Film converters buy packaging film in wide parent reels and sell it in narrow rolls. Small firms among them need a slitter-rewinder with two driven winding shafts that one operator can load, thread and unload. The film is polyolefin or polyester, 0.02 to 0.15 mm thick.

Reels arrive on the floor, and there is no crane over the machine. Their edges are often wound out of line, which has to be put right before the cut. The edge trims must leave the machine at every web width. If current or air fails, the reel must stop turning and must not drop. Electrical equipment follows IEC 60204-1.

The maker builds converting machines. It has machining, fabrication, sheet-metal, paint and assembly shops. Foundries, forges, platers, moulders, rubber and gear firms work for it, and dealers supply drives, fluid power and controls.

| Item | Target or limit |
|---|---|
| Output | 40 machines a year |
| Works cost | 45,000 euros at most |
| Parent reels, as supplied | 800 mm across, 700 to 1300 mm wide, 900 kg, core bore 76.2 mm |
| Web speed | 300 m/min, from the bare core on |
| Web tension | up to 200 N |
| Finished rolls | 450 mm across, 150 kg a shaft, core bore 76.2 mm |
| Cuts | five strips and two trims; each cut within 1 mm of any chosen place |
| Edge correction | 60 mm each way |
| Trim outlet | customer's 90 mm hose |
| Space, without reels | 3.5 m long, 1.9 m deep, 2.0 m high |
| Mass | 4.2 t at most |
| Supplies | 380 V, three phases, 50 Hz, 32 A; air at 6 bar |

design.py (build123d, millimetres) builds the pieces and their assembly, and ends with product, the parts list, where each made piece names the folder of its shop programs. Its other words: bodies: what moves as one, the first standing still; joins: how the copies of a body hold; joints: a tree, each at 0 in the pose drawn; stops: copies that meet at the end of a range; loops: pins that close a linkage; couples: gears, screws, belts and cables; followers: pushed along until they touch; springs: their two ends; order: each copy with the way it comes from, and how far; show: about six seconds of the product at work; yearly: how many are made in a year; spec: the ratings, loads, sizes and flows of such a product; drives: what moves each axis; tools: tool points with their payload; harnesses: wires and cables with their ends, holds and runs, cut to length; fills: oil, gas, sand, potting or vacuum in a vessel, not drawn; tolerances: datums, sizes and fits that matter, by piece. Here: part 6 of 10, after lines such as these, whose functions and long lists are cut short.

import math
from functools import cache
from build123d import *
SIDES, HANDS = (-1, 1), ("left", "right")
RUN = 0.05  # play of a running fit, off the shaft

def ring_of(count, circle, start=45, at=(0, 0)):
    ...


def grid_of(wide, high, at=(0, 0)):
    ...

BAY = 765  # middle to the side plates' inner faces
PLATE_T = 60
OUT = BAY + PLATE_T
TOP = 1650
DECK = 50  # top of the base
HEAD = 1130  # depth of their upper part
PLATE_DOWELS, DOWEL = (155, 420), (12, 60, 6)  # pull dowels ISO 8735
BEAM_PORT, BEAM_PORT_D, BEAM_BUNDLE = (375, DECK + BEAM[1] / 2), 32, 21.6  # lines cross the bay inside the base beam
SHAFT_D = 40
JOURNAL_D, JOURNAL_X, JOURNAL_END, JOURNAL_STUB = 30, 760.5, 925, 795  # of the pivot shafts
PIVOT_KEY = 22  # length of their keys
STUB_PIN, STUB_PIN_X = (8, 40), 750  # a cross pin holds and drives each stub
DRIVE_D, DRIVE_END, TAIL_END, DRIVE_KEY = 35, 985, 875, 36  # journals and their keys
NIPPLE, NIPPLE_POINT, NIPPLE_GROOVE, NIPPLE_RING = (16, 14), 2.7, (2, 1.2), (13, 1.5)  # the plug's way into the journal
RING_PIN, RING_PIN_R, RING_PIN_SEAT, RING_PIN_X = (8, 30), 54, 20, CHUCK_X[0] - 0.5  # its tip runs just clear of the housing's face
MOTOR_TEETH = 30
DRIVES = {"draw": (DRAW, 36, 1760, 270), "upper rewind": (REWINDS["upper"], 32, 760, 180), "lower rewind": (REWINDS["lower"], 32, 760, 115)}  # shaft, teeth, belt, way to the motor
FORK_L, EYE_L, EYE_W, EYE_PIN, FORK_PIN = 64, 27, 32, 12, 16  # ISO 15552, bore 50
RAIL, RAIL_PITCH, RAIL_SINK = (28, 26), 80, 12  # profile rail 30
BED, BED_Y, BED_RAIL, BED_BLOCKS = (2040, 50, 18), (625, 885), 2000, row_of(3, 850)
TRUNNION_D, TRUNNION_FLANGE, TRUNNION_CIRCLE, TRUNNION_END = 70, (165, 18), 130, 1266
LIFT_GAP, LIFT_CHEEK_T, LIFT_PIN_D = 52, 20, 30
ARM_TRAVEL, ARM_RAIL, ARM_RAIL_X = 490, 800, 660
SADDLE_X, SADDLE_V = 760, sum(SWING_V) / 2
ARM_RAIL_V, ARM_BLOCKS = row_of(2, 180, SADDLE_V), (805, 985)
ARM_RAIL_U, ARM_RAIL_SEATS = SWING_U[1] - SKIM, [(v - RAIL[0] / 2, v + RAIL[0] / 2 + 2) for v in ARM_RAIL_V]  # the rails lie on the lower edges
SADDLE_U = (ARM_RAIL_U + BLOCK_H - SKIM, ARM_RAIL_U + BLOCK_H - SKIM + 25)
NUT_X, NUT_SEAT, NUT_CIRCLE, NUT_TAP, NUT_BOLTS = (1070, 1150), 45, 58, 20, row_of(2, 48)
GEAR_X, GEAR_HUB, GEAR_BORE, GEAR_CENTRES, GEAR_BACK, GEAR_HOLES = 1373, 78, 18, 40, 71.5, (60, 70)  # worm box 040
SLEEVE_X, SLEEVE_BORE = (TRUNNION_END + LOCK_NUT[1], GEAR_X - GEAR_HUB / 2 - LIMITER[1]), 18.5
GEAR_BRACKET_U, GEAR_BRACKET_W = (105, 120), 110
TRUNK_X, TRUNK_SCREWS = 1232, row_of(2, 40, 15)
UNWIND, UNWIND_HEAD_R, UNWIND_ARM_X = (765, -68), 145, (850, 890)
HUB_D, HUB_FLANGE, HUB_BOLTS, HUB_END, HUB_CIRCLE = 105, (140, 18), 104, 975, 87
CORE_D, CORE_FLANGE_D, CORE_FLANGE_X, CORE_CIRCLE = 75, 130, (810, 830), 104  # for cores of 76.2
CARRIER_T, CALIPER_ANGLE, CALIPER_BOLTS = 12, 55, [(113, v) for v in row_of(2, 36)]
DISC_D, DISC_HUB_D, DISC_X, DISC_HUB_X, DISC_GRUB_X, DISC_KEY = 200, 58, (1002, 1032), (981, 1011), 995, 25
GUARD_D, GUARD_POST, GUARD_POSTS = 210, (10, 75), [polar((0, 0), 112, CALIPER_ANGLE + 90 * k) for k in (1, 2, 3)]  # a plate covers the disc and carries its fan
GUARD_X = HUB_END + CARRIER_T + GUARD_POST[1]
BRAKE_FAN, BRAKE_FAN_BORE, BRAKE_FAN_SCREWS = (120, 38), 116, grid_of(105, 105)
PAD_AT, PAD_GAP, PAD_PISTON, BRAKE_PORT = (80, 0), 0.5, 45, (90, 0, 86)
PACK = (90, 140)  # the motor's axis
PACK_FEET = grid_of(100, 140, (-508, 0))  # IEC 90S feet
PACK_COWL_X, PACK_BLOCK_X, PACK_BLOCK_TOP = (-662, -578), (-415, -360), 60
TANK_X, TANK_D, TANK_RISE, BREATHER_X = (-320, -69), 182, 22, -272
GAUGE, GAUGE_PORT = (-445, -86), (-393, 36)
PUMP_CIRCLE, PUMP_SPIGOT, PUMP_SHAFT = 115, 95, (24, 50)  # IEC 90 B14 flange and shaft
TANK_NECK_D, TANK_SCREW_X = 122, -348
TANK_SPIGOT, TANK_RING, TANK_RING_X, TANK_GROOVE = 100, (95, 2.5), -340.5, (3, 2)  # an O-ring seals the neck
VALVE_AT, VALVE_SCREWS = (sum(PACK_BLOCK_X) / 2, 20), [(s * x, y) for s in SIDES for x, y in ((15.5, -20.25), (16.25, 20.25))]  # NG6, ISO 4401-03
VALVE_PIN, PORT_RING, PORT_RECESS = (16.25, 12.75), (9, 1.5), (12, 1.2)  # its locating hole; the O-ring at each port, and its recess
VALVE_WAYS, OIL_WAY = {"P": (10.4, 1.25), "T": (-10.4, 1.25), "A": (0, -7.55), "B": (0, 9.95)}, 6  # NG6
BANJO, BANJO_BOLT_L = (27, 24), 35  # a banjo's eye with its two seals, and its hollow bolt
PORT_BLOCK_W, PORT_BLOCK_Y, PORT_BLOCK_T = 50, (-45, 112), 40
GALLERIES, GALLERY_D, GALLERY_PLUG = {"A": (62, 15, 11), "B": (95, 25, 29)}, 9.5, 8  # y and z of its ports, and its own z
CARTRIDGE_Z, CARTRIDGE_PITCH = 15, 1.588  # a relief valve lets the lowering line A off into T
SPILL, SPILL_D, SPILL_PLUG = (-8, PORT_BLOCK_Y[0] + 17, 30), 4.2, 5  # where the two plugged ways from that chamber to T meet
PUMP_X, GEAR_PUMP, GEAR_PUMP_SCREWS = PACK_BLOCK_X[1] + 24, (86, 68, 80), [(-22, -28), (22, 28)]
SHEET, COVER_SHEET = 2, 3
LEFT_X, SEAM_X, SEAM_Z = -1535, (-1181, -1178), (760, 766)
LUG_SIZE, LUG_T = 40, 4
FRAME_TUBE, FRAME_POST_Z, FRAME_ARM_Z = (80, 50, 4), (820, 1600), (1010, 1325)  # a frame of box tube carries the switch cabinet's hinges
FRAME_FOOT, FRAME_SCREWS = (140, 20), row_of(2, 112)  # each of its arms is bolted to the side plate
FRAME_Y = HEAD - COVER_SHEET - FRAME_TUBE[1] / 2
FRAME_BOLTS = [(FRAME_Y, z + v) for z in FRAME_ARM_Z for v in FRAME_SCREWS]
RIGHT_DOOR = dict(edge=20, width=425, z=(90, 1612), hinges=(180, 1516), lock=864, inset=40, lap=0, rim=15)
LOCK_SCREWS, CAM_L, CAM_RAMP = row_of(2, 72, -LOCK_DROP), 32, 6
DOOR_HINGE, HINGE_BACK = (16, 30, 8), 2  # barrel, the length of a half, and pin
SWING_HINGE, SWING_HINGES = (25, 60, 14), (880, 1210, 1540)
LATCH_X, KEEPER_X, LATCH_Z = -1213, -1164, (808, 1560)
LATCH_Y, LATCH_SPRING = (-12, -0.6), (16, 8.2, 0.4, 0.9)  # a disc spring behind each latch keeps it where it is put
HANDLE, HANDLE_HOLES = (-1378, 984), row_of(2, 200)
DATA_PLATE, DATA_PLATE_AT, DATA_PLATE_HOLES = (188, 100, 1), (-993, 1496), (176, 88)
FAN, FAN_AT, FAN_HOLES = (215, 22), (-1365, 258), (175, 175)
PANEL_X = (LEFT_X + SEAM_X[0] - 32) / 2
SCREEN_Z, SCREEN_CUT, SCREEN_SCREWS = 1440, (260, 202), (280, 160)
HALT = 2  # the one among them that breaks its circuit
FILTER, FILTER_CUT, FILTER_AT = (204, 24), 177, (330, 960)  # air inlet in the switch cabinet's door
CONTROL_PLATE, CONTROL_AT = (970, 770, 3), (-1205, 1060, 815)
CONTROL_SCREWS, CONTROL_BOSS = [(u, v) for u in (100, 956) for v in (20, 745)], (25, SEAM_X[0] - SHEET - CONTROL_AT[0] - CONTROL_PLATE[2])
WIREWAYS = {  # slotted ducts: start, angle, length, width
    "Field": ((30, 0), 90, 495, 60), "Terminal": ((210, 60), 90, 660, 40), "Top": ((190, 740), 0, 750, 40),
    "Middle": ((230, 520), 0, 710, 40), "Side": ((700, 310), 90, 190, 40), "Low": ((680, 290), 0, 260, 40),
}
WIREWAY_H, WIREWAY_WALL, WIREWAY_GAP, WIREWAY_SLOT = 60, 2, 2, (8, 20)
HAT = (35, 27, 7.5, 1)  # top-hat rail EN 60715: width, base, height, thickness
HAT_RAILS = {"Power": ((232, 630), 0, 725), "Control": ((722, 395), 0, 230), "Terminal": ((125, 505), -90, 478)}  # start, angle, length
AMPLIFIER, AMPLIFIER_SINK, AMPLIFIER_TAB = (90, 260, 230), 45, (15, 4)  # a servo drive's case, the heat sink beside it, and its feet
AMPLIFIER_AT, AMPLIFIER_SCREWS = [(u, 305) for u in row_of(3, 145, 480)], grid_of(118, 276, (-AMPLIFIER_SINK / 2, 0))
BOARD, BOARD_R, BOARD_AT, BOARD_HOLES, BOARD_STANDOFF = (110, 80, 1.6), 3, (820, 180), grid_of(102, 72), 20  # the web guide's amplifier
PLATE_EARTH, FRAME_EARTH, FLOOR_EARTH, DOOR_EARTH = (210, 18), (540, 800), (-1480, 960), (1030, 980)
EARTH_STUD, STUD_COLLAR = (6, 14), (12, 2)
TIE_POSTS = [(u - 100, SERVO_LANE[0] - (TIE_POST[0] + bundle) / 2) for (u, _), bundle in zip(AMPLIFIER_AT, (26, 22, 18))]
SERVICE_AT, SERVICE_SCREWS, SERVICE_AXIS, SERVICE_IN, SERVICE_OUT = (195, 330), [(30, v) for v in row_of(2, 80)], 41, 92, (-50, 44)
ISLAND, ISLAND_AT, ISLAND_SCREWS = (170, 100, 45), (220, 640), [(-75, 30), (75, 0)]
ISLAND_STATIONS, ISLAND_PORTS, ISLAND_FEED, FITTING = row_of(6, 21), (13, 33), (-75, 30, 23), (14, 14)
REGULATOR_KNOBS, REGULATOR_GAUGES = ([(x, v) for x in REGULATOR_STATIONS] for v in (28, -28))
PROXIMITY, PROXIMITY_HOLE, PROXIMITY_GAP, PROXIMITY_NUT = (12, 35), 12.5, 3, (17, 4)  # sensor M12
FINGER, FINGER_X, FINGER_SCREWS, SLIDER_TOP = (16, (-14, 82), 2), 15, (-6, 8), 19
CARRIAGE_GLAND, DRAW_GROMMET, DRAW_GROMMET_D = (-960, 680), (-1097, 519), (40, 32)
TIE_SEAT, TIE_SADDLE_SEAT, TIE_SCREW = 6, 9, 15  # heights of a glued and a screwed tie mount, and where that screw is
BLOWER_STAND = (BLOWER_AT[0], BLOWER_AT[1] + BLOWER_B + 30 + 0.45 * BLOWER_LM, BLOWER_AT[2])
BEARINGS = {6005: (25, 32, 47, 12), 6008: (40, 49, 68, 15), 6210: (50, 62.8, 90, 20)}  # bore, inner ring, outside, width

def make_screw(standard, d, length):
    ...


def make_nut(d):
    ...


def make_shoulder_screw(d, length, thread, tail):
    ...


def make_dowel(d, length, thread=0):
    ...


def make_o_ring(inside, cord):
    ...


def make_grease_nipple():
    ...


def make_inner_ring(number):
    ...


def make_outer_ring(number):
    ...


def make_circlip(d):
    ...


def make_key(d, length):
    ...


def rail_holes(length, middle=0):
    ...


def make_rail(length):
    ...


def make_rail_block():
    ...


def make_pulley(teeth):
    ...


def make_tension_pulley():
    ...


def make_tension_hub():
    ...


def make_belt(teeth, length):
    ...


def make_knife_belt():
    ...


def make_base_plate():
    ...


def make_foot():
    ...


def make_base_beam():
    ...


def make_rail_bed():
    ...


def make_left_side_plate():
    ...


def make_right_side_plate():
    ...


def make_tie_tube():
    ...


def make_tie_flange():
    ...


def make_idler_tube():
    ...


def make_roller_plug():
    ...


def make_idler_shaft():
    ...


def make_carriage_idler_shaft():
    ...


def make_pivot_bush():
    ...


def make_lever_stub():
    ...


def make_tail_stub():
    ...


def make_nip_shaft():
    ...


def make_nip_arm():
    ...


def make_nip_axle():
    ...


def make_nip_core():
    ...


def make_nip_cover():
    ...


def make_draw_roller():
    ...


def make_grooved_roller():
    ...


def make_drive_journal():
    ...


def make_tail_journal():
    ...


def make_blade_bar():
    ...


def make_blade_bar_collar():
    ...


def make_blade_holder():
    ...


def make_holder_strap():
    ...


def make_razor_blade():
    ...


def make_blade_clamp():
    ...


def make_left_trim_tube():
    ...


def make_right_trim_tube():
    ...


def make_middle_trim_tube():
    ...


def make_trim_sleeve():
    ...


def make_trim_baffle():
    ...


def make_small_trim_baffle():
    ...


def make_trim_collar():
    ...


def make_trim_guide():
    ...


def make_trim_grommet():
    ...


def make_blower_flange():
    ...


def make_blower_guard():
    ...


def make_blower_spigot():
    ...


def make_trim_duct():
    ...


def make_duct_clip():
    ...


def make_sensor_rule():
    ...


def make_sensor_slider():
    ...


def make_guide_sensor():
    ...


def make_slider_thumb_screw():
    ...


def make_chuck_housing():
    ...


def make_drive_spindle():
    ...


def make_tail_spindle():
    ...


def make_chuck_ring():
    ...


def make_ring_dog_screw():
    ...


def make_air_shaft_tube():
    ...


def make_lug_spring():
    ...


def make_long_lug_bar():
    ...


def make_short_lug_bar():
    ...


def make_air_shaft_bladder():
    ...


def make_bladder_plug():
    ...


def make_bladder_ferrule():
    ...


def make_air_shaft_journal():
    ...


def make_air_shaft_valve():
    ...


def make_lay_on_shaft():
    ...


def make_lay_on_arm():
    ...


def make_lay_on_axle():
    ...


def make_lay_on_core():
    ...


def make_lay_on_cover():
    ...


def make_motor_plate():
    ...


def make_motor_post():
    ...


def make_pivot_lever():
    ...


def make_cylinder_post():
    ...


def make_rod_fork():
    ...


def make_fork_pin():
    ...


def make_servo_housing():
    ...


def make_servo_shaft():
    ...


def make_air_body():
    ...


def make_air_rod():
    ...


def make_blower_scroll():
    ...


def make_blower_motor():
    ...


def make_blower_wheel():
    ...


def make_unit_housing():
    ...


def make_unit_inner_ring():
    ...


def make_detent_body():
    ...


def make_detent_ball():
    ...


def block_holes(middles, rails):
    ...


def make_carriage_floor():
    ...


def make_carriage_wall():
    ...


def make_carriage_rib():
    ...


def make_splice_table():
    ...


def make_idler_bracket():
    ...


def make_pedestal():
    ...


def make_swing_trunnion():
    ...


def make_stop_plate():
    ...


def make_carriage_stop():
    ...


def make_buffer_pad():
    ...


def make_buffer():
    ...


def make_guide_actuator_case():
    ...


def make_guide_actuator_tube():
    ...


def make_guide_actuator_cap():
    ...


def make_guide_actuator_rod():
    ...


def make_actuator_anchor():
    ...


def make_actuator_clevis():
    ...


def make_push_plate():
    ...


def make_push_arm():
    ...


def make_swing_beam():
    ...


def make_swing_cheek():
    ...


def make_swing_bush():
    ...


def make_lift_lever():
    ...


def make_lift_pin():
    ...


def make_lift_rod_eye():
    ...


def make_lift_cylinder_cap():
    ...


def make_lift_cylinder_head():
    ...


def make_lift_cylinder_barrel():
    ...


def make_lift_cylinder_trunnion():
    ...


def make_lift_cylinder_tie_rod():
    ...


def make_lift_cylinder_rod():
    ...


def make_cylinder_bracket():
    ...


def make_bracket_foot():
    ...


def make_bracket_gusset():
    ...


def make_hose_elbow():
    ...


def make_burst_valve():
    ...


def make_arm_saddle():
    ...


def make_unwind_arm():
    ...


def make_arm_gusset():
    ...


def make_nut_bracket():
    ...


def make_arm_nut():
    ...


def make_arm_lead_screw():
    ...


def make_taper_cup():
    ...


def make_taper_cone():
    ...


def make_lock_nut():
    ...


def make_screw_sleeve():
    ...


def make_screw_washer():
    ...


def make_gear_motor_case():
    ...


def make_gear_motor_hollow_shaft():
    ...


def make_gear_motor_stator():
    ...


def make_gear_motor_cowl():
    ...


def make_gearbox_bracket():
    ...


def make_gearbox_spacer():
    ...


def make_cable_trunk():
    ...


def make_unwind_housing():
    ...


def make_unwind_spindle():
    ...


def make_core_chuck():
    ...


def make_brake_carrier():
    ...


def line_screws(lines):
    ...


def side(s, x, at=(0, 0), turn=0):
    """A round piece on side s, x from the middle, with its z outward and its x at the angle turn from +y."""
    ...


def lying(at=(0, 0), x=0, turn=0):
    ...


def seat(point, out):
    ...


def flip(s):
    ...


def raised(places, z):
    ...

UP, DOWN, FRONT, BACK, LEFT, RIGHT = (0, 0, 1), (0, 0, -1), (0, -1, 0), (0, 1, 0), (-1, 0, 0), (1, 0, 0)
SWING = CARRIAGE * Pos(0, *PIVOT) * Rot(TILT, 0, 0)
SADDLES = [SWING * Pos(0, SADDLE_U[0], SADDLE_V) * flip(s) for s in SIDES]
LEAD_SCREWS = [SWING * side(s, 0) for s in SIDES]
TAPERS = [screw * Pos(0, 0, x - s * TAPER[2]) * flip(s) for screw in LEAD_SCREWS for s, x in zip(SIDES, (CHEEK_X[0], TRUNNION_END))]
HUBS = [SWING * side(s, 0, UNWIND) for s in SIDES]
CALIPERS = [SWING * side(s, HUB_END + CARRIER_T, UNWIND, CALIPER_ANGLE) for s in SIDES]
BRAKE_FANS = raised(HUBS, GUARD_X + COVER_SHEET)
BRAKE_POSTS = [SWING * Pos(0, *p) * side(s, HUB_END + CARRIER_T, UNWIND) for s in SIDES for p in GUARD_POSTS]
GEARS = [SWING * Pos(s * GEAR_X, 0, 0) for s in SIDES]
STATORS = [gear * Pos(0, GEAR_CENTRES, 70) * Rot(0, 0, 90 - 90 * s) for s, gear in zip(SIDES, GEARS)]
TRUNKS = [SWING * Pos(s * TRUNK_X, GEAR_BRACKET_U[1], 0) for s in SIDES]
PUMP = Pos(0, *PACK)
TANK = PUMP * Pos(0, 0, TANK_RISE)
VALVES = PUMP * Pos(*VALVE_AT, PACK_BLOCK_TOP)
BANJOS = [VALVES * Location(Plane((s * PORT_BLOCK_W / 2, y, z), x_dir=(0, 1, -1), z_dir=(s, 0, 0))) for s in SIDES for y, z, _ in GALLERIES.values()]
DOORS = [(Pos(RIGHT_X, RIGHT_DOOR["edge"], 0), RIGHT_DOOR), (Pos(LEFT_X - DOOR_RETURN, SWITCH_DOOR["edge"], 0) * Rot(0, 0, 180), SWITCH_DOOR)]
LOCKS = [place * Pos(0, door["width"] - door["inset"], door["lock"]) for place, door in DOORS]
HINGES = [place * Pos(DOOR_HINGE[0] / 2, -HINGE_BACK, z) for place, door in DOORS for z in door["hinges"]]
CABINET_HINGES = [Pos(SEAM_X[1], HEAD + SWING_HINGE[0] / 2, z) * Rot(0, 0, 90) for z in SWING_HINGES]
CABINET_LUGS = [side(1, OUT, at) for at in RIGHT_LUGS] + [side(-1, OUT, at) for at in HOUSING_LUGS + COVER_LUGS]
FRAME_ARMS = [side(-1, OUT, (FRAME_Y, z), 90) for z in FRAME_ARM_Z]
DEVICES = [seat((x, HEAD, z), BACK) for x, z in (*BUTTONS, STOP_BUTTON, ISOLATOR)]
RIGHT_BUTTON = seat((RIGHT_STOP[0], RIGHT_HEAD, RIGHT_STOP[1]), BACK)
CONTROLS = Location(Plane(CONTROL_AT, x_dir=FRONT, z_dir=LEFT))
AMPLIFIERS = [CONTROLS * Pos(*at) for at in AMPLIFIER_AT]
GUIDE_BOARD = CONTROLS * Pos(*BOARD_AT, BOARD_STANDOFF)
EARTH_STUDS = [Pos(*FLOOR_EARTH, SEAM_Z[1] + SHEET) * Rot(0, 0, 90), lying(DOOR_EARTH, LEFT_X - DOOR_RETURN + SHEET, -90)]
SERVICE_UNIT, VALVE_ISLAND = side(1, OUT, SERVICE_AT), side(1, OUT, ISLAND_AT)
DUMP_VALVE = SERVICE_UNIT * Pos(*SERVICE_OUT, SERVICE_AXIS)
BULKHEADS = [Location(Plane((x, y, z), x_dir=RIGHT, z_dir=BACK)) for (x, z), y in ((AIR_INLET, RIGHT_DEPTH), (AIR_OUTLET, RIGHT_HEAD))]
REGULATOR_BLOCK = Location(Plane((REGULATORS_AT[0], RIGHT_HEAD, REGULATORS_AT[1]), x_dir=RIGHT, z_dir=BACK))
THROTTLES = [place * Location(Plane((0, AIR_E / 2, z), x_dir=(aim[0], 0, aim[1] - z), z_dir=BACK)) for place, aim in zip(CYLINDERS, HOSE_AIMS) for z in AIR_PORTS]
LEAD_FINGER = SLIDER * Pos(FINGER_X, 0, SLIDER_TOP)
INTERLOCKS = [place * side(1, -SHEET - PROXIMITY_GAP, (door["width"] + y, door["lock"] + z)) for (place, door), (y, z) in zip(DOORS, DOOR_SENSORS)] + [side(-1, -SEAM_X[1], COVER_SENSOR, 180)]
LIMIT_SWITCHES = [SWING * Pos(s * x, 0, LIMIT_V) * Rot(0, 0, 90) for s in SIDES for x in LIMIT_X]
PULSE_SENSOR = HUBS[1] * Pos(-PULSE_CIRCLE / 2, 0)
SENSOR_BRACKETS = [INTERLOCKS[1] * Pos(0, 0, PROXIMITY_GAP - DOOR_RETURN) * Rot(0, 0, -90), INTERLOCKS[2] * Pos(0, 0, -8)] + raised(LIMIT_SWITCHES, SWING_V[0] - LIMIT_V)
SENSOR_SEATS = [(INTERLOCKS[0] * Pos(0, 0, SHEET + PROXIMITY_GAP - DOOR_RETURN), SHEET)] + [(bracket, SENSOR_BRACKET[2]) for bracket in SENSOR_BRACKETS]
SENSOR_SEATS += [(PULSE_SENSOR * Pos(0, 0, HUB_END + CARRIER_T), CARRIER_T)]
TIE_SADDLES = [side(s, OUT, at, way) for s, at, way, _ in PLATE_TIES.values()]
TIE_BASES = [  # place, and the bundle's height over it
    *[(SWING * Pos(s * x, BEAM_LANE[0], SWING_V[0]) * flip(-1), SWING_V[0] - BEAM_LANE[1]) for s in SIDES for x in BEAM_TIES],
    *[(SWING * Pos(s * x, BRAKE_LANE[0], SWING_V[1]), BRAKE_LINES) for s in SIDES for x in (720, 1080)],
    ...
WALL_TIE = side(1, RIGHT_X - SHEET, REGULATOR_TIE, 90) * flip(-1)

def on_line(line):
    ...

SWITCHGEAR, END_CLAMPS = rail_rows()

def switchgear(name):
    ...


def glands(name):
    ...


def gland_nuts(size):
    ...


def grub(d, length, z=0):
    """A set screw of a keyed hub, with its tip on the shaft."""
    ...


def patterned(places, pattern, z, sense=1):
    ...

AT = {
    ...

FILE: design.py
    "Arm rail screw": [SWING * seat((x, ARM_RAIL_U + RAIL[1] - RAIL_SINK, v), BACK) for s in SIDES for v in ARM_RAIL_V for x in rail_holes(ARM_RAIL, s * ARM_RAIL_X)],
    "Arm block": [SWING * Pos(s * x, ARM_RAIL_U, v) * Rot(-90, 0, 0) for s in SIDES for v in ARM_RAIL_V for x in ARM_BLOCKS],
    "Arm saddle": SADDLES,
    "Saddle screw": [SWING * seat((s * x, SADDLE_U[1], v), BACK) for s in SIDES for x, v in block_holes(ARM_BLOCKS, ARM_RAIL_V)],
    "Unwind arm": [SWING * Pos(s * sum(UNWIND_ARM_X) / 2, 0, 0) for s in SIDES],
    "Arm gusset": [saddle * Pos(UNWIND_ARM_X[1], SADDLE_U[1] - SADDLE_U[0], 0) for saddle in SADDLES],
    "Nut bracket": [SWING * Pos(s * sum(NUT_X) / 2, 0, 0) for s in SIDES],
    "Nut bracket screw": [SWING * seat((s * (sum(NUT_X) / 2 + x), SADDLE_U[1], SADDLE_V), BACK) for s in SIDES for x in NUT_BOLTS],
    "Arm nut": raised(LEAD_SCREWS, NUT_X[1]),
    "Arm nut screw": patterned(LEAD_SCREWS, ring_of(4, NUT_CIRCLE), NUT_X[1] + 12),
    "Arm lead screw": LEAD_SCREWS,
    "Lead screw bearing outer ring": TAPERS,
    "Lead screw bearing inner ring": TAPERS,
    "Bearing lock nut": raised(LEAD_SCREWS, TRUNNION_END),
    "Screw sleeve": raised(LEAD_SCREWS, SLEEVE_X[0]),
    "Gear key": raised(LEAD_SCREWS, GEAR_X),
    "Screw washer": raised(LEAD_SCREWS, GEAR_X + GEAR_HUB / 2),
    "Gear end screw": raised(LEAD_SCREWS, GEAR_X + GEAR_HUB / 2 + 3),
    "Gear motor case": GEARS,
    "Gear motor hollow shaft": raised(LEAD_SCREWS, GEAR_X),
    "Gear motor stator": STATORS,
    "Gear motor cowl": raised(STATORS, 192),
    "Gearbox bracket": [SWING * Pos(0, GEAR_BRACKET_U[0], 0) * flip(s) for s in SIDES],
    "Gearbox spacer": GEARS,
    "Gearbox screw": [gear * seat((x, GEAR_BRACKET_U[1], v), BACK) for gear in GEARS for x, v in grid_of(*GEAR_HOLES)],
    "Gearbox nut": [gear * seat((x, GEAR_BACK - 6.5, v), FRONT) for gear in GEARS for x, v in grid_of(*GEAR_HOLES)],
    "Cable trunk": TRUNKS,
    "Trunk screw": [trunk * seat((0, SHEET, v), BACK) for trunk in TRUNKS for v in TRUNK_SCREWS],
    "Unwind housing": raised(HUBS, UNWIND_ARM_X[0]),
    "Unwind housing screw": patterned(HUBS, grid_of(HUB_BOLTS, HUB_BOLTS), UNWIND_ARM_X[1] + HUB_FLANGE[1]),
    "Unwind front bearing outer ring": raised(HUBS, UNWIND_ARM_X[0]),
    "Unwind front bearing inner ring": raised(HUBS, UNWIND_ARM_X[0]),
    "Unwind rear bearing outer ring": raised(HUBS, HUB_END - BEARINGS[6008][3]),
    "Unwind rear bearing inner ring": raised(HUBS, HUB_END - BEARINGS[6008][3]),
    "Unwind spindle": raised(HUBS, UNWIND_ARM_X[0]),
    "Core chuck": raised(HUBS, CORE_FLANGE_X[0]),
    "Core chuck screw": patterned(HUBS, ring_of(4, CORE_CIRCLE), CORE_FLANGE_X[0] + 10, -1),
    "Brake carrier": [SWING * Pos(s * (HUB_END + CARRIER_T / 2), *UNWIND) for s in SIDES],
    "Brake screw": [place for hub, caliper in zip(HUBS, CALIPERS) for place in patterned([hub], ring_of(4, HUB_CIRCLE), HUB_END + CARRIER_T) + patterned([caliper], CALIPER_BOLTS, -CARRIER_T, -1)],
    "Brake disc": raised(HUBS, DISC_HUB_X[0]),
    "Disc key": raised(HUBS, sum(DISC_HUB_X) / 2),
    "Disc set screw": [hub * grub(DRIVE_D - RUN, 10, DISC_GRUB_X) for hub in HUBS],
    "Brake caliper": CALIPERS,
    "Brake piston": [caliper * Pos(*PAD_AT, x + s * PAD_GAP - HUB_END - CARRIER_T) * flip(s) for caliper in CALIPERS for s, x in zip(SIDES, DISC_X)],
    "Guard post": BRAKE_POSTS,
    "Brake guard": [SWING * Pos(s * (GUARD_X + COVER_SHEET / 2), *UNWIND) for s in SIDES],
    "Guard band": raised(CALIPERS, GUARD_POST[1]),
    "Brake guard screw": raised(BRAKE_POSTS, GUARD_POST[1] + COVER_SHEET),
    "Brake fan": BRAKE_FANS,
    "Brake fan wheel": BRAKE_FANS,
    "Brake fan screw": patterned(BRAKE_FANS, BRAKE_FAN_SCREWS, BRAKE_FAN[1]),
    # Oil power pack
    "Pump motor": [PUMP],
    "Pump motor shaft": [PUMP],
    "Pump coupling": [PUMP],
    "Pump manifold": [PUMP],
    "Manifold screw": [PUMP * lying(p, PACK_BLOCK_X[1] - 12) for p in ring_of(4, PUMP_CIRCLE)],
    "Gear pump": [PUMP],
    "Gear pump shaft": [PUMP],
    "Gear pump screw": [PUMP * lying(p, PUMP_X + GEAR_PUMP[0]) for p in GEAR_PUMP_SCREWS],
    "Oil tank": [TANK],
    "Tank O-ring": [PUMP * lying(x=TANK_RING_X)],
    "Tank screw": [PUMP * seat((TANK_SCREW_X, s * TANK_NECK_D / 2, 0), (0, s, 0)) for s in SIDES],
    "Tank breather": [TANK * Pos(BREATHER_X, 0, TANK_D / 2 + 12)],
    "Port block": [VALVES],
    "Port O-ring": [VALVES * Pos(*VALVE_WAYS[way], z + PORT_RECESS[1] / 2) for z, ways in ((0, "PT"), (PORT_BLOCK_T, "PTAB")) for way in ways],
    "Gallery plug": [VALVES * seat((0, PORT_BLOCK_Y[1], z), BACK) for *_, z in GALLERIES.values()],
    "Spill plug": [VALVES * seat((SPILL[0], PORT_BLOCK_Y[0], SPILL[2]), FRONT), VALVES * Pos(*SPILL[:2], PORT_BLOCK_T - 0.5)],
    "Lowering relief valve": [VALVES * seat((0, PORT_BLOCK_Y[0], CARTRIDGE_Z), FRONT)],
    "Valve hose banjo": BANJOS,
    "Banjo bolt": raised(BANJOS, BANJO[1]),
    "Lift valve stack": [VALVES],
    "Valve screw": patterned([VALVES], VALVE_SCREWS, 110),
    "Gauge pipe": [PUMP],
    "Gauge cock": [PUMP * Pos(*GAUGE, 58)],
    "Pressure gauge": [PUMP * Pos(*GAUGE, 110)],
    "Pump screw": patterned([Pos(0, PACK[0], DECK)], PACK_FEET, 10),
    # Cabinets
    "Cabinet lug": CABINET_LUGS,
    "Cabinet screw": raised(CABINET_LUGS, LUG_T),
    "Right cabinet hood": [Pos()],
    "Right cabinet back": [Pos()],
    "Right cabinet wall": [Pos()],
    "Right door": [DOORS[0][0]],
    "Switch cabinet door": [DOORS[1][0]],
    "Door stop": [DOORS[0][0] * Pos(0, RIGHT_DOOR["width"], RIGHT_DOOR["lock"])],
    "Door seal": [DOORS[1][0]],
    "Hinge pad": [hinge * Pos(-DOOR_HINGE[0] / 2, 0) for hinge in HINGES[2:]],
    "Hinge pin half": HINGES,
    "Hinge socket half": HINGES,
    "Heavy hinge pin half": CABINET_HINGES,
    "Heavy hinge socket half": CABINET_HINGES,
    "Door lock body": LOCKS,
    "Door lock barrel": LOCKS,
    "Door lock screw": [lock * seat((3, 0, z), RIGHT) for lock in LOCKS for z in LOCK_SCREWS],
    "Motor housing shell": [Pos()],
    "Motor housing back": [Pos()],
    "Motor housing floor": [Pos(0, 0, DECK)],
    "Blower pad": [Pos(*BLOWER_STAND)],
    "Motor housing wall": [Pos()],
    "Motor housing hatch": [Pos(LEFT_X, 0, 0)],
    "Drive cover": [Pos()],
    "Cover post": [Pos(SEAM_X[0], COVER_SHEET, 0)],
    "Hinge frame post": [Pos(SEAM_X[1] + FRAME_TUBE[0] / 2, FRAME_Y, 0)],
    "Hinge frame arm": FRAME_ARMS,
    "Hinge frame foot": FRAME_ARMS,
    "Hinge frame screw": [side(-1, OUT + FRAME_FOOT[1], at) for at in FRAME_BOLTS],
    "Swing stop": [Pos(SEAM_X[1], HEAD, SWING_HINGES[0] + 80)],
    "Data plate": [Pos(DATA_PLATE_AT[0], 0, DATA_PLATE_AT[1])],
    "Panel screw": [seat((x, -DATA_PLATE[2], z), FRONT) for x, z in grid_of(*DATA_PLATE_HOLES, DATA_PLATE_AT)] + [seat((x, HEAD - SHEET, z), FRONT) for x, z in grid_of(*SCREEN_SCREWS, (PANEL_X, SCREEN_Z))],
    "Switch cabinet hood": [Pos()],
    "Hinge post": [Pos()],
    "Switch cabinet wall": [Pos()],
    "Switch cabinet back": [Pos()],
    "Switch cabinet floor": [Pos(0, 0, SEAM_Z[1])],
    "Cabinet handle": [Pos(HANDLE[0], 0, HANDLE[1])],
    "Handle screw": [seat((HANDLE[0] + x, SHEET, HANDLE[1]), BACK) for x in HANDLE_HOLES],
    "Cabinet latch": [Pos(LATCH_X, 0, z) for z in LATCH_Z],
    "Latch spring": [seat((LATCH_X, -LATCH_SPRING[3], z), BACK) for z in LATCH_Z],
    "Latch pivot": [seat((LATCH_X, LATCH_Y[0], z), FRONT) for z in LATCH_Z],
    "Latch nut": [seat((LATCH_X, SHEET, z), BACK) for z in LATCH_Z] + [seat((KEEPER_X, COVER_SHEET, z), BACK) for z in LATCH_Z],
    "Latch keeper": [seat((KEEPER_X, 0, z), FRONT) for z in LATCH_Z],
    "Roof fan": [Pos(*FAN_AT, TOP)],
    "Roof fan screw": patterned([Pos(*FAN_AT, TOP)], grid_of(*FAN_HOLES), -SHEET, -1),
    "Touch panel": [Pos(PANEL_X, HEAD, SCREEN_Z)],
    "Push button": DEVICES[:HALT] + DEVICES[HALT + 1:-2],
    "Halt button": [DEVICES[HALT]],
    "Emergency stop": [DEVICES[-2], RIGHT_BUTTON],
    "Main switch": DEVICES[-1:],
    "Panel nut": patterned([*DEVICES, RIGHT_BUTTON], [(0, 0)], -SHEET, -1),
    "Switch block": DEVICES[-1:],
    "Switch block screw": [DEVICES[-1] * seat((18, 0, -36), RIGHT)],
    "Door filter": [DOORS[1][0] * Pos(0, *FILTER_AT)],
    # Controls
    "Control boss": patterned([CONTROLS], CONTROL_SCREWS, -CONTROL_PLATE[2], -1),
    "Control plate": [CONTROLS],
    "Control plate screw": patterned([CONTROLS], CONTROL_SCREWS, 0),
    "Power rail": [CONTROLS * on_line(HAT_RAILS["Power"])],
    "Control rail": [CONTROLS * on_line(HAT_RAILS["Control"])],
    "Terminal rail": [CONTROLS * on_line(HAT_RAILS["Terminal"])],
    "Rail and duct screw": patterned([CONTROLS], line_screws(HAT_RAILS), HAT[3]) + patterned([CONTROLS], line_screws(WIREWAYS), WIREWAY_WALL),
    "End clamp": [CONTROLS * place for place in END_CLAMPS],
    "Main breaker": switchgear("Main breaker"),
    "Supply breaker": switchgear("Supply breaker"),
    "Drive breaker": switchgear("Drive breaker"),
    "Motor breaker": switchgear("Motor breaker"),
    "Safety contactor": switchgear("Safety contactor"),
    "Motor starter": switchgear("Motor starter"),
    "Power supply": switchgear("Power supply"),
    "Fuse module": switchgear("Fuse module"),
    "Cooling spacer": switchgear("Cooling spacer"),
    "Safety controller": switchgear("Safety controller"),
    "PLC": switchgear("PLC"),
    "Earth bar": switchgear("Earth bar"),
    "Terminal block 2": switchgear("Terminal block 2"),
    "Terminal block 3": switchgear("Terminal block 3"),
    "Terminal block 4": switchgear("Terminal block 4"),
    "Terminal block 8": switchgear("Terminal block 8"),
    "Servo drive": AMPLIFIERS,
    "Servo drive screw": patterned(AMPLIFIERS, AMPLIFIER_SCREWS, AMPLIFIER_TAB[1]),
    "Board standoff": patterned([GUIDE_BOARD], BOARD_HOLES, -BOARD_STANDOFF),
    "Guide board": [GUIDE_BOARD],
    "Board screw": patterned([GUIDE_BOARD], BOARD_HOLES, BOARD[2]),
    "Field wiring duct": [CONTROLS * on_line(WIREWAYS["Field"])],
    "Terminal wiring duct": [CONTROLS * on_line(WIREWAYS["Terminal"])],
    "Top wiring duct": [CONTROLS * on_line(WIREWAYS["Top"])],
    "Middle wiring duct": [CONTROLS * on_line(WIREWAYS["Middle"])],
    "Side wiring duct": [CONTROLS * on_line(WIREWAYS["Side"])],
    "Low wiring duct": [CONTROLS * on_line(WIREWAYS["Low"])],
    "Field duct lid": [CONTROLS * on_line(WIREWAYS["Field"]) * Pos(0, 0, WIREWAY_H)],
    "Terminal duct lid": [CONTROLS * on_line(WIREWAYS["Terminal"]) * Pos(0, 0, WIREWAY_H)],
    "Top duct lid": [CONTROLS * on_line(WIREWAYS["Top"]) * Pos(0, 0, WIREWAY_H)],
    "Middle duct lid": [CONTROLS * on_line(WIREWAYS["Middle"]) * Pos(0, 0, WIREWAY_H)],
    "Side duct lid": [CONTROLS * on_line(WIREWAYS["Side"]) * Pos(0, 0, WIREWAY_H)],
    "Low duct lid": [CONTROLS * on_line(WIREWAYS["Low"]) * Pos(0, 0, WIREWAY_H)],
    "Tie post": patterned([CONTROLS], TIE_POSTS, 0),
    "Earth screw": [CONTROLS * Pos(*PLATE_EARTH, 1), side(-1, OUT + 1, FRAME_EARTH)],
    "Earth stud": EARTH_STUDS,
    "Earth nut": raised(EARTH_STUDS, STUD_COLLAR[1] + 1),
    # Air circuit
    "Air inlet": BULKHEADS[:1],
    "Fill coupler": BULKHEADS[1:],
    "Bulkhead nut": patterned(BULKHEADS, [(0, 0)], -SHEET, -1),
    "Air service unit": [SERVICE_UNIT],
    "Service unit screw": patterned([SERVICE_UNIT], SERVICE_SCREWS, 4),
    "Dump valve": [DUMP_VALVE],
    "Valve island": [VALVE_ISLAND],
    "Valve island screw": patterned([VALVE_ISLAND], ISLAND_SCREWS, ISLAND[2]),
    "Brake reservoir": [VALVE_ISLAND * seat((ISLAND_STATIONS[-1], ISLAND[1] / 2, ISLAND_FEED[2]), BACK)],
    "Regulator block": [REGULATOR_BLOCK],
    "Regulator nut": patterned([REGULATOR_BLOCK], REGULATOR_KNOBS, 0),
    "Throttle elbow": THROTTLES,
    # Sensors and cable ways
    "Interlock switch": INTERLOCKS,
    "Arm limit switch": LIMIT_SWITCHES,
    "Pulse sensor": raised([PULSE_SENSOR], DISC_X[0] - PROXIMITY_GAP),
    "Sensor nut": [place * nut for place, grip in SENSOR_SEATS for nut in (Pos(), Pos(0, 0, -grip) * flip(-1))],
    "Sensor bracket": SENSOR_BRACKETS,
    "Lead tray": [Pos()],
    "Tray arm": [Pos(s * (BAY + PLATE_T / 2), 0, 0) for s in SIDES],
    "Lead finger": [LEAD_FINGER],
    "Finger screw": patterned([LEAD_FINGER], [(0, y) for y in FINGER_SCREWS], FINGER[2]),
    "Field gland": glands("Field"),
    "Servo gland": glands("Servo"),
    "Supply gland": glands("Supply"),
    "Carriage gland": glands("Carriage"),
    "Sensor gland": glands("Sensor"),
    "Gland nut M40": gland_nuts(40),
    "Gland nut M32": gland_nuts(32),
    "Gland nut M25": gland_nuts(25),
    "Gland nut M12": gland_nuts(12),
    "Cable grommet": [Pos(*DRAW_GROMMET, SEAM_Z[0])],
    "Port bush": [side(s, OUT, BEAM_PORT) for s in SIDES],
    "Tie saddle": TIE_SADDLES,
    "Tie saddle screw": patterned(TIE_SADDLES, [(TIE_SCREW, 0)], 2.5),
    "Tie base": [place for place, _ in TIE_BASES] + [WALL_TIE],
}

if __name__ == "__main__":
    assembly = Compound(children=[
        *[place * make_base_plate() for place in AT["Base plate"]],  # Base plate
        *[place * make_foot() for place in AT["Foot"]],  # Foot
        *[place * make_screw("ISO4017", 16, 35) for place in AT["Levelling screw"]],  # Levelling screw
        *[place * make_base_beam() for place in AT["Base beam"]],  # Base beam
        *[place * make_rail_bed() for place in AT["Rail bed"]],  # Rail bed
        *[place * make_left_side_plate() for place in AT["Left side plate"]],  # Left side plate
        *[place * make_right_side_plate() for place in AT["Right side plate"]],  # Right side plate
        *[place * make_screw("ISO4762", 20, 70) for place in AT["Side plate screw"]],  # Side plate screw
        *[place * make_dowel(*DOWEL) for place in AT["Side plate dowel"]],  # Side plate dowel
        *[place * make_tie_tube() for place in AT["Tie tube"]],  # Tie tube
        *[place * make_tie_flange() for place in AT["Tie flange"]],  # Tie flange
        *[place * make_screw("ISO4017", 12, 40) for place in AT["Tie bolt"]],  # Tie bolt
        *[place * make_idler_tube() for place in AT["Idler tube"]],  # Idler tube
        *[place * make_roller_plug() for place in AT["Roller plug"]],  # Roller plug
        *[place * make_outer_ring(6008) for place in AT["Roller bearing outer ring"]],  # Roller bearing outer ring
        *[place * make_inner_ring(6008) for place in AT["Roller bearing inner ring"]],  # Roller bearing inner ring
        *[place * make_circlip(40) for place in AT["Roller circlip"]],  # Roller circlip
        *[place * make_idler_shaft() for place in AT["Idler shaft"]],  # Idler shaft
        *[place * make_shoulder_screw(20, 70, 16, 22) for place in AT["Idler screw"]],  # Idler screw
        *[place * make_carriage_idler_shaft() for place in AT["Carriage idler shaft"]],  # Carriage idler shaft
        *[place * make_shoulder_screw(20, 30, 16, 22) for place in AT["Carriage idler screw"]],  # Carriage idler screw
        *[place * make_pivot_bush() for place in AT["Pivot bush"]],  # Pivot bush
        *[place * make_nip_shaft() for place in AT["Nip shaft"]],  # Nip shaft
        *[place * make_lever_stub() for place in AT["Lever stub"]],  # Lever stub
        *[place * make_tail_stub() for place in AT["Tail stub"]],  # Tail stub
        *[place * make_dowel(*STUB_PIN) for place in AT["Stub pin"]],  # Stub pin
        *[place * make_nip_arm() for place in AT["Nip arm"]],  # Nip arm
        *[place * make_screw("ISO4762", 8, 60) for place in AT["Nip clamp screw"]],  # Nip clamp screw

        *[place * make_key(SHAFT_D, PIVOT_KEY) for place in AT["Arm key"]],  # Arm key
        *[place * make_screw("ISO4026", 8, 16) for place in AT["Arm set screw"]],  # Arm set screw
        *[place * make_nip_axle() for place in AT["Nip axle"]],  # Nip axle
        *[place * make_shoulder_screw(16, 40, 12, 18) for place in AT["Axle screw"]],  # Axle screw
        *[place * make_nip_core() for place in AT["Nip core"]],  # Nip core
        *[place * make_nip_cover() for place in AT["Nip cover"]],  # Nip cover
        *[place * make_draw_roller() for place in AT["Draw roller"]],  # Draw roller
        *[place * make_grooved_roller() for place in AT["Grooved roller"]],  # Grooved roller
        *[place * make_drive_journal() for place in AT["Drive journal"]],  # Drive journal
        *[place * make_tail_journal() for place in AT["Tail journal"]],  # Tail journal
        *[place * make_unit_housing() for place in AT["Flange unit housing"]],  # Flange unit housing
        *[place * make_unit_inner_ring() for place in AT["Flange unit inner ring"]],  # Flange unit inner ring
        *[place * make_screw("ISO4762", 12, 35) for place in AT["Flange unit screw"]],  # Flange unit screw
        *[place * make_blade_bar() for place in AT["Blade bar"]],  # Blade bar
        *[place * make_pivot_bush() for place in AT["Thrust bush"]],  # Thrust bush
        *[place * make_blade_bar_collar() for place in AT["Blade bar collar"]],  # Blade bar collar
        *[place * make_screw("ISO4026", 8, 10) for place in AT["Collar set screw"]],  # Collar set screw
        *[place * make_blade_holder() for place in AT["Blade holder"]],  # Blade holder
        *[place * make_razor_blade() for place in AT["Razor blade"]],  # Razor blade
        *[place * make_blade_clamp() for place in AT["Blade clamp"]],  # Blade clamp
        *[place * make_screw("ISO4762", 4, 12) for place in AT["Blade screw"]],  # Blade screw
        *[place * make_holder_strap() for place in AT["Holder strap"]],  # Holder strap
        *[place * make_screw("ISO4762", 5, 25) for place in AT["Strap screw"]],  # Strap screw
        *[place * make_left_trim_tube() for place in AT["Left trim tube"]],  # Left trim tube
        *[place * make_middle_trim_tube() for place in AT["Middle trim tube"]],  # Middle trim tube
        *[place * make_right_trim_tube() for place in AT["Right trim tube"]],  # Right trim tube
        *[place * make_trim_sleeve() for place in AT["Trim sleeve"]],  # Trim sleeve
        *[place * make_trim_baffle() for place in AT["Trim baffle"]],  # Trim baffle
        *[place * make_small_trim_baffle() for place in AT["Small trim baffle"]],  # Small trim baffle
        *[place * make_trim_guide() for place in AT["Trim guide"]],  # Trim guide
        *[place * make_trim_collar() for place in AT["Trim collar"]],  # Trim collar
        *[place * make_screw("ISO4026", 6, 10) for place in AT["Trim collar screw"]],  # Trim collar screw
        *[place * make_trim_grommet() for place in AT["Trim grommet"]],  # Trim grommet
        *[place * make_blower_scroll() for place in AT["Blower scroll"]],  # Blower scroll
        *[place * make_blower_motor() for place in AT["Blower motor"]],  # Blower motor
        *[place * make_blower_wheel() for place in AT["Blower wheel"]],  # Blower wheel
        *[place * make_blower_guard() for place in AT["Blower guard"]],  # Blower guard
        *[place * make_screw("ISO7380", 5, 8) for place in AT["Cover screw"]],  # Cover screw
        *[place * make_screw("ISO4017", 8, 16) for place in AT["Blower screw"]],  # Blower screw
        *[place * make_blower_flange() for place in AT["Blower flange"]],  # Blower flange
        *[place * make_blower_spigot() for place in AT["Blower spigot"]],  # Blower spigot
        *[place * make_screw("ISO4762", 6, 16) for place in AT["Blower flange screw"]],  # Blower flange screw
        *[place * make_nut(6) for place in AT["Blower flange nut"]],  # Blower flange nut
        *[place * make_trim_duct() for place in AT["Trim duct"]],  # Trim duct
        *[place * make_duct_clip() for place in AT["Duct clip"]],  # Duct clip
        *[place * make_sensor_rule() for place in AT["Sensor rule"]],  # Sensor rule
        *[place * make_screw("ISO4762", 8, 40) for place in AT["Rule screw"]],  # Rule screw
        *[place * make_sensor_slider() for place in AT["Sensor slider"]],  # Sensor slider
        *[place * make_guide_sensor() for place in AT["Guide sensor"]],  # Guide sensor
        *[place * make_screw("ISO4762", 4, 16) for place in AT["Sensor screw"]],  # Sensor screw
        *[place * make_slider_thumb_screw() for place in AT["Slider thumb screw"]],  # Slider thumb screw
        *[place * make_chuck_housing() for place in AT["Chuck housing"]],  # Chuck housing
        *[place * make_screw("ISO4762", 8, 30) for place in AT["Chuck housing screw"]],  # Chuck housing screw
        *[place * make_outer_ring(6008) for place in AT["Chuck bearing outer ring"]],  # Chuck bearing outer ring
        *[place * make_inner_ring(6008) for place in AT["Chuck bearing inner ring"]],  # Chuck bearing inner ring
        *[place * make_circlip(40) for place in AT["Spindle circlip"]],  # Spindle circlip
        *[place * make_drive_spindle() for place in AT["Drive spindle"]],  # Drive spindle
        *[place * make_tail_spindle() for place in AT["Tail spindle"]],  # Tail spindle
        *[place * make_chuck_ring() for place in AT["Chuck ring"]],  # Chuck ring
        *[place * make_dowel(*RING_PIN) for place in AT["Ring pin"]],  # Ring pin
        *[place * make_ring_dog_screw() for place in AT["Ring dog screw"]],  # Ring dog screw
        *[place * make_detent_body() for place in AT["Ring detent"]],  # Ring detent
        *[place * make_detent_ball() for place in AT["Ring detent ball"]],  # Ring detent ball
        *[place * make_air_shaft_tube() for place in AT["Air shaft tube"]],  # Air shaft tube
        *[place * make_long_lug_bar() for place in AT["Long lug bar"]],  # Long lug bar
        *[place * make_short_lug_bar() for place in AT["Short lug bar"]],  # Short lug bar
        *[place * make_lug_spring() for place in AT["Lug spring"]],  # Lug spring
        *[place * make_air_shaft_bladder() for place in AT["Air shaft bladder"]],  # Air shaft bladder
        *[place * make_bladder_plug() for place in AT["Bladder plug"]],  # Bladder plug
        *[place * make_bladder_ferrule() for place in AT["Bladder ferrule"]],  # Bladder ferrule
        *[place * make_o_ring(*NIPPLE_RING) for place in AT["Plug O-ring"]],  # Plug O-ring
        *[place * make_air_shaft_journal() for place in AT["Air shaft journal"]],  # Air shaft journal
        *[place * make_screw("ISO10642", 8, 16) for place in AT["Journal screw"]],  # Journal screw
        *[place * make_air_shaft_valve() for place in AT["Air shaft valve"]],  # Air shaft valve
        *[place * make_lay_on_shaft() for place in AT["Lay-on shaft"]],  # Lay-on shaft
        *[place * make_lay_on_arm() for place in AT["Lay-on arm"]],  # Lay-on arm
        *[place * make_lay_on_axle() for place in AT["Lay-on axle"]],  # Lay-on axle
        *[place * make_lay_on_core() for place in AT["Lay-on core"]],  # Lay-on core
        *[place * make_lay_on_cover() for place in AT["Lay-on cover"]],  # Lay-on cover
        *[place * make_outer_ring(6005) for place in AT["Lay-on bearing outer ring"]],  # Lay-on bearing outer ring
        *[place * make_inner_ring(6005) for place in AT["Lay-on bearing inner ring"]],  # Lay-on bearing inner ring
        *[place * make_circlip(25) for place in AT["Lay-on circlip"]],  # Lay-on circlip
        *[place * make_servo_housing() for place in AT["Servo housing"]],  # Servo housing
        *[place * make_servo_shaft() for place in AT["Servo shaft"]],  # Servo shaft
        *[place * make_screw("ISO4762", 12, 30) for place in AT["Servo screw"]],  # Servo screw
        *[place * make_motor_plate() for place in AT["Motor plate"]],  # Motor plate
        *[place * make_motor_post() for place in AT["Motor post"]],  # Motor post
        *[place * make_screw("ISO4017", 12, 150) for place in AT["Motor post screw"]],  # Motor post screw
        *[place * make_pulley(MOTOR_TEETH) for place in AT["Motor pulley"]],  # Motor pulley
        *[place * make_pulley(DRIVES["draw"][1]) for place in AT["Draw pulley"]],  # Draw pulley
        *[place * make_pulley(DRIVES["upper rewind"][1]) for place in AT["Rewind pulley"]],  # Rewind pulley
        *[place * make_pulley(MOTOR_TEETH) for place in AT["Knife pulley"]],  # Knife pulley
        *[place * make_key(DRIVE_D, DRIVE_KEY) for place in AT["Pulley key"]],  # Pulley key
        *[place * make_screw("ISO4026", 8, 12) for place in AT["Pulley set screw"]],  # Pulley set screw
        *[place * make_belt(*DRIVES["draw"][1:3]) for place in AT["Draw belt"]],  # Draw belt
        *[place * make_belt(*DRIVES["upper rewind"][1:3]) for place in AT["Rewind belt"]],  # Rewind belt
        *[place * make_knife_belt() for place in AT["Knife belt"]],  # Knife belt
        *[place * make_tension_hub() for place in AT["Tension hub"]],  # Tension hub
        *[place * make_tension_pulley() for place in AT["Tension pulley"]],  # Tension pulley
        *[place * make_screw("ISO4017", 12, 170) for place in AT["Tension screw"]],  # Tension screw
        *[place * make_air_body() for place in AT["Air cylinder body"]],  # Air cylinder body
        *[place * make_air_rod() for place in AT["Air cylinder rod"]],  # Air cylinder rod
        *[place * make_rod_fork() for place in AT["Rod fork"]],  # Rod fork
        *[place * make_fork_pin() for place in AT["Fork pin"]],  # Fork pin
        *[place * make_circlip(FORK_PIN) for place in AT["Fork circlip"]],  # Fork circlip
        *[place * make_pivot_lever() for place in AT["Pivot lever"]],  # Pivot lever
        *[place * make_key(JOURNAL_D, PIVOT_KEY) for place in AT["Lever key"]],  # Lever key
        *[place * make_screw("ISO4026", 8, 12) for place in AT["Lever set screw"]],  # Lever set screw
        *[place * make_cylinder_post() for place in AT["Cylinder post"]],  # Cylinder post
        *[place * make_circlip(EYE_PIN) for place in AT["Post circlip"]],  # Post circlip
        *[place * make_rail(BED_RAIL) for place in AT["Carriage rail"]],  # Carriage rail
        *[place * make_screw("ISO4762", 8, 30) for place in AT["Carriage rail screw"]],  # Carriage rail screw
        *[place * make_rail_block() for place in AT["Carriage block"]],  # Carriage block
        *[place * make_screw("ISO4762", 10, 35) for place in AT["Carriage block screw"]],  # Carriage block screw
        *[place * make_carriage_floor() for place in AT["Carriage floor"]],  # Carriage floor
        *[place * make_carriage_wall() for place in AT["Carriage wall"]],  # Carriage wall
        *[place * make_carriage_rib() for place in AT["Carriage rib"]],  # Carriage rib
        *[place * make_splice_table() for place in AT["Splice table"]],  # Splice table
        *[place * make_idler_bracket() for place in AT["Idler bracket"]],  # Idler bracket
        *[place * make_pedestal() for place in AT["Pedestal"]],  # Pedestal
        *[place * make_carriage_stop() for place in AT["Carriage stop"]],  # Carriage stop
        *[place * make_stop_plate() for place in AT["Stop plate"]],  # Stop plate
        *[place * make_screw("ISO4017", 10, 35) for place in AT["Carriage stop bolt"]],  # Carriage stop bolt
        *[place * make_buffer_pad() for place in AT["Buffer pad"]],  # Buffer pad
        *[place * make_buffer() for place in AT["Buffer"]],  # Buffer
        *[place * make_guide_actuator_case() for place in AT["Guide actuator case"]],  # Guide actuator case
        *[place * make_guide_actuator_tube() for place in AT["Guide actuator tube"]],  # Guide actuator tube
        *[place * make_guide_actuator_cap() for place in AT["Guide actuator cap"]],  # Guide actuator cap
        *[place * make_guide_actuator_rod() for place in AT["Guide actuator rod"]],  # Guide actuator rod
        *[place * make_actuator_anchor() for place in AT["Actuator anchor"]],  # Actuator anchor
        *[place * make_screw("ISO4762", 10, 35) for place in AT["Anchor screw"]],  # Anchor screw
        *[place * make_actuator_clevis() for place in AT["Actuator clevis"]],  # Actuator clevis
        *[place * make_screw("ISO4762", 8, 30) for place in AT["Clevis screw"]],  # Clevis screw
        *[place * make_shoulder_screw(12, 30, 10, 16) for place in AT["Actuator pin"]],  # Actuator pin
        *[place * make_push_plate() for place in AT["Push plate"]],  # Push plate
        *[place * make_push_arm() for place in AT["Push arm"]],  # Push arm
        *[place * make_screw("ISO4017", 10, 35) for place in AT["Push arm bolt"]],  # Push arm bolt
        *[place * make_swing_beam() for place in AT["Swing beam"]],  # Swing beam
        *[place * make_swing_cheek() for place in AT["Swing cheek"]],  # Swing cheek
        *[place * make_swing_bush() for place in AT["Swing bush"]],  # Swing bush
        *[place * make_swing_trunnion() for place in AT["Swing trunnion"]],  # Swing trunnion
        *[place * make_screw("ISO4762", 10, 35) for place in AT["Trunnion screw"]],  # Trunnion screw
        *[place * make_grease_nipple() for place in AT["Grease nipple"]],  # Grease nipple
        *[place * make_screw("ISO4026", 6, 6) for place in AT["Trunnion plug"]],  # Trunnion plug
        *[place * make_lift_lever() for place in AT["Lift lever"]],  # Lift lever
        *[place * make_lift_pin() for place in AT["Lift pin"]],  # Lift pin
        *[place * make_circlip(LIFT_PIN_D) for place in AT["Lift pin circlip"]],  # Lift pin circlip
        *[place * make_lift_rod_eye() for place in AT["Lift rod eye"]],  # Lift rod eye
        *[place * make_lift_cylinder_barrel() for place in AT["Lift cylinder barrel"]],  # Lift cylinder barrel
        *[place * make_lift_cylinder_cap() for place in AT["Lift cylinder cap"]],  # Lift cylinder cap
        *[place * make_lift_cylinder_head() for place in AT["Lift cylinder head"]],  # Lift cylinder head
        *[place * make_lift_cylinder_trunnion() for place in AT["Lift cylinder trunnion"]],  # Lift cylinder trunnion
        *[place * make_lift_cylinder_tie_rod() for place in AT["Lift cylinder tie rod"]],  # Lift cylinder tie rod
        *[place * make_lift_cylinder_rod() for place in AT["Lift cylinder rod"]],  # Lift cylinder rod
        *[place * make_cylinder_bracket() for place in AT["Cylinder bracket"]],  # Cylinder bracket
        *[place * make_bracket_foot() for place in AT["Bracket foot"]],  # Bracket foot
        *[place * make_bracket_gusset() for place in AT["Bracket gusset"]],  # Bracket gusset
        *[place * make_screw("ISO4762", 10, 35) for place in AT["Cylinder bracket screw"]],  # Cylinder bracket screw
        *[place * make_burst_valve() for place in AT["Burst valve"]],  # Burst valve
        *[place * make_hose_elbow() for place in AT["Hose elbow"]],  # Hose elbow
        *[place * make_rail(ARM_RAIL) for place in AT["Arm rail"]],  # Arm rail
        *[place * make_screw("ISO4762", 8, 25) for place in AT["Arm rail screw"]],  # Arm rail screw
        *[place * make_rail_block() for place in AT["Arm block"]],  # Arm block
        *[place * make_arm_saddle() for place in AT["Arm saddle"]],  # Arm saddle
        *[place * make_screw("ISO4762", 10, 40) for place in AT["Saddle screw"]],  # Saddle screw
        *[place * make_unwind_arm() for place in AT["Unwind arm"]],  # Unwind arm
        *[place * make_arm_gusset() for place in AT["Arm gusset"]],  # Arm gusset
        *[place * make_nut_bracket() for place in AT["Nut bracket"]],  # Nut bracket
        *[place * make_screw("ISO4762", 16, 45) for place in AT["Nut bracket screw"]],  # Nut bracket screw
        *[place * make_arm_nut() for place in AT["Arm nut"]],  # Arm nut
        *[place * make_screw("ISO4762", 6, 25) for place in AT["Arm nut screw"]],  # Arm nut screw
        *[place * make_arm_lead_screw() for place in AT["Arm lead screw"]],  # Arm lead screw
        *[place * make_taper_cup() for place in AT["Lead screw bearing outer ring"]],  # Lead screw bearing outer ring
        *[place * make_taper_cone() for place in AT["Lead screw bearing inner ring"]],  # Lead screw bearing inner ring
        *[place * make_lock_nut() for place in AT["Bearing lock nut"]],  # Bearing lock nut
        *[place * make_screw_sleeve() for place in AT["Screw sleeve"]],  # Screw sleeve
        *[place * make_key(GEAR_BORE, 50) for place in AT["Gear key"]],  # Gear key
        *[place * make_screw_washer() for place in AT["Screw washer"]],  # Screw washer
        *[place * make_screw("ISO4762", 6, 20) for place in AT["Gear end screw"]],  # Gear end screw
        *[place * make_gear_motor_case() for place in AT["Gear motor case"]],  # Gear motor case
        *[place * make_gear_motor_hollow_shaft() for place in AT["Gear motor hollow shaft"]],  # Gear motor hollow shaft
        *[place * make_gear_motor_stator() for place in AT["Gear motor stator"]],  # Gear motor stator
        *[place * make_gear_motor_cowl() for place in AT["Gear motor cowl"]],  # Gear motor cowl
        *[place * make_gearbox_bracket() for place in AT["Gearbox bracket"]],  # Gearbox bracket
        *[place * make_gearbox_spacer() for place in AT["Gearbox spacer"]],  # Gearbox spacer
        *[place * make_screw("ISO4762", 6, 65) for place in AT["Gearbox screw"]],  # Gearbox screw
        *[place * make_nut(6) for place in AT["Gearbox nut"]],  # Gearbox nut
        *[place * make_cable_trunk() for place in AT["Cable trunk"]],  # Cable trunk
        *[place * make_screw("ISO7380", 5, 12) for place in AT["Trunk screw"]],  # Trunk screw
        *[place * make_unwind_housing() for place in AT["Unwind housing"]],  # Unwind housing
        *[place * make_screw("ISO4762", 12, 40) for place in AT["Unwind housing screw"]],  # Unwind housing screw
        *[place * make_outer_ring(6210) for place in AT["Unwind front bearing outer ring"]],  # Unwind front bearing outer ring
        *[place * make_inner_ring(6210) for place in AT["Unwind front bearing inner ring"]],  # Unwind front bearing inner ring
        *[place * make_outer_ring(6008) for place in AT["Unwind rear bearing outer ring"]],  # Unwind rear bearing outer ring
        *[place * make_inner_ring(6008) for place in AT["Unwind rear bearing inner ring"]],  # Unwind rear bearing inner ring
        *[place * make_unwind_spindle() for place in AT["Unwind spindle"]],  # Unwind spindle
        *[place * make_core_chuck() for place in AT["Core chuck"]],  # Core chuck
        *[place * make_screw("ISO4762", 10, 25) for place in AT["Core chuck screw"]],  # Core chuck screw
        *[place * make_brake_carrier() for place in AT["Brake carrier"]],  # Brake carrier
        *[place * make_screw("ISO4762", 8, 25) for place in AT["Brake screw"]],  # Brake screw
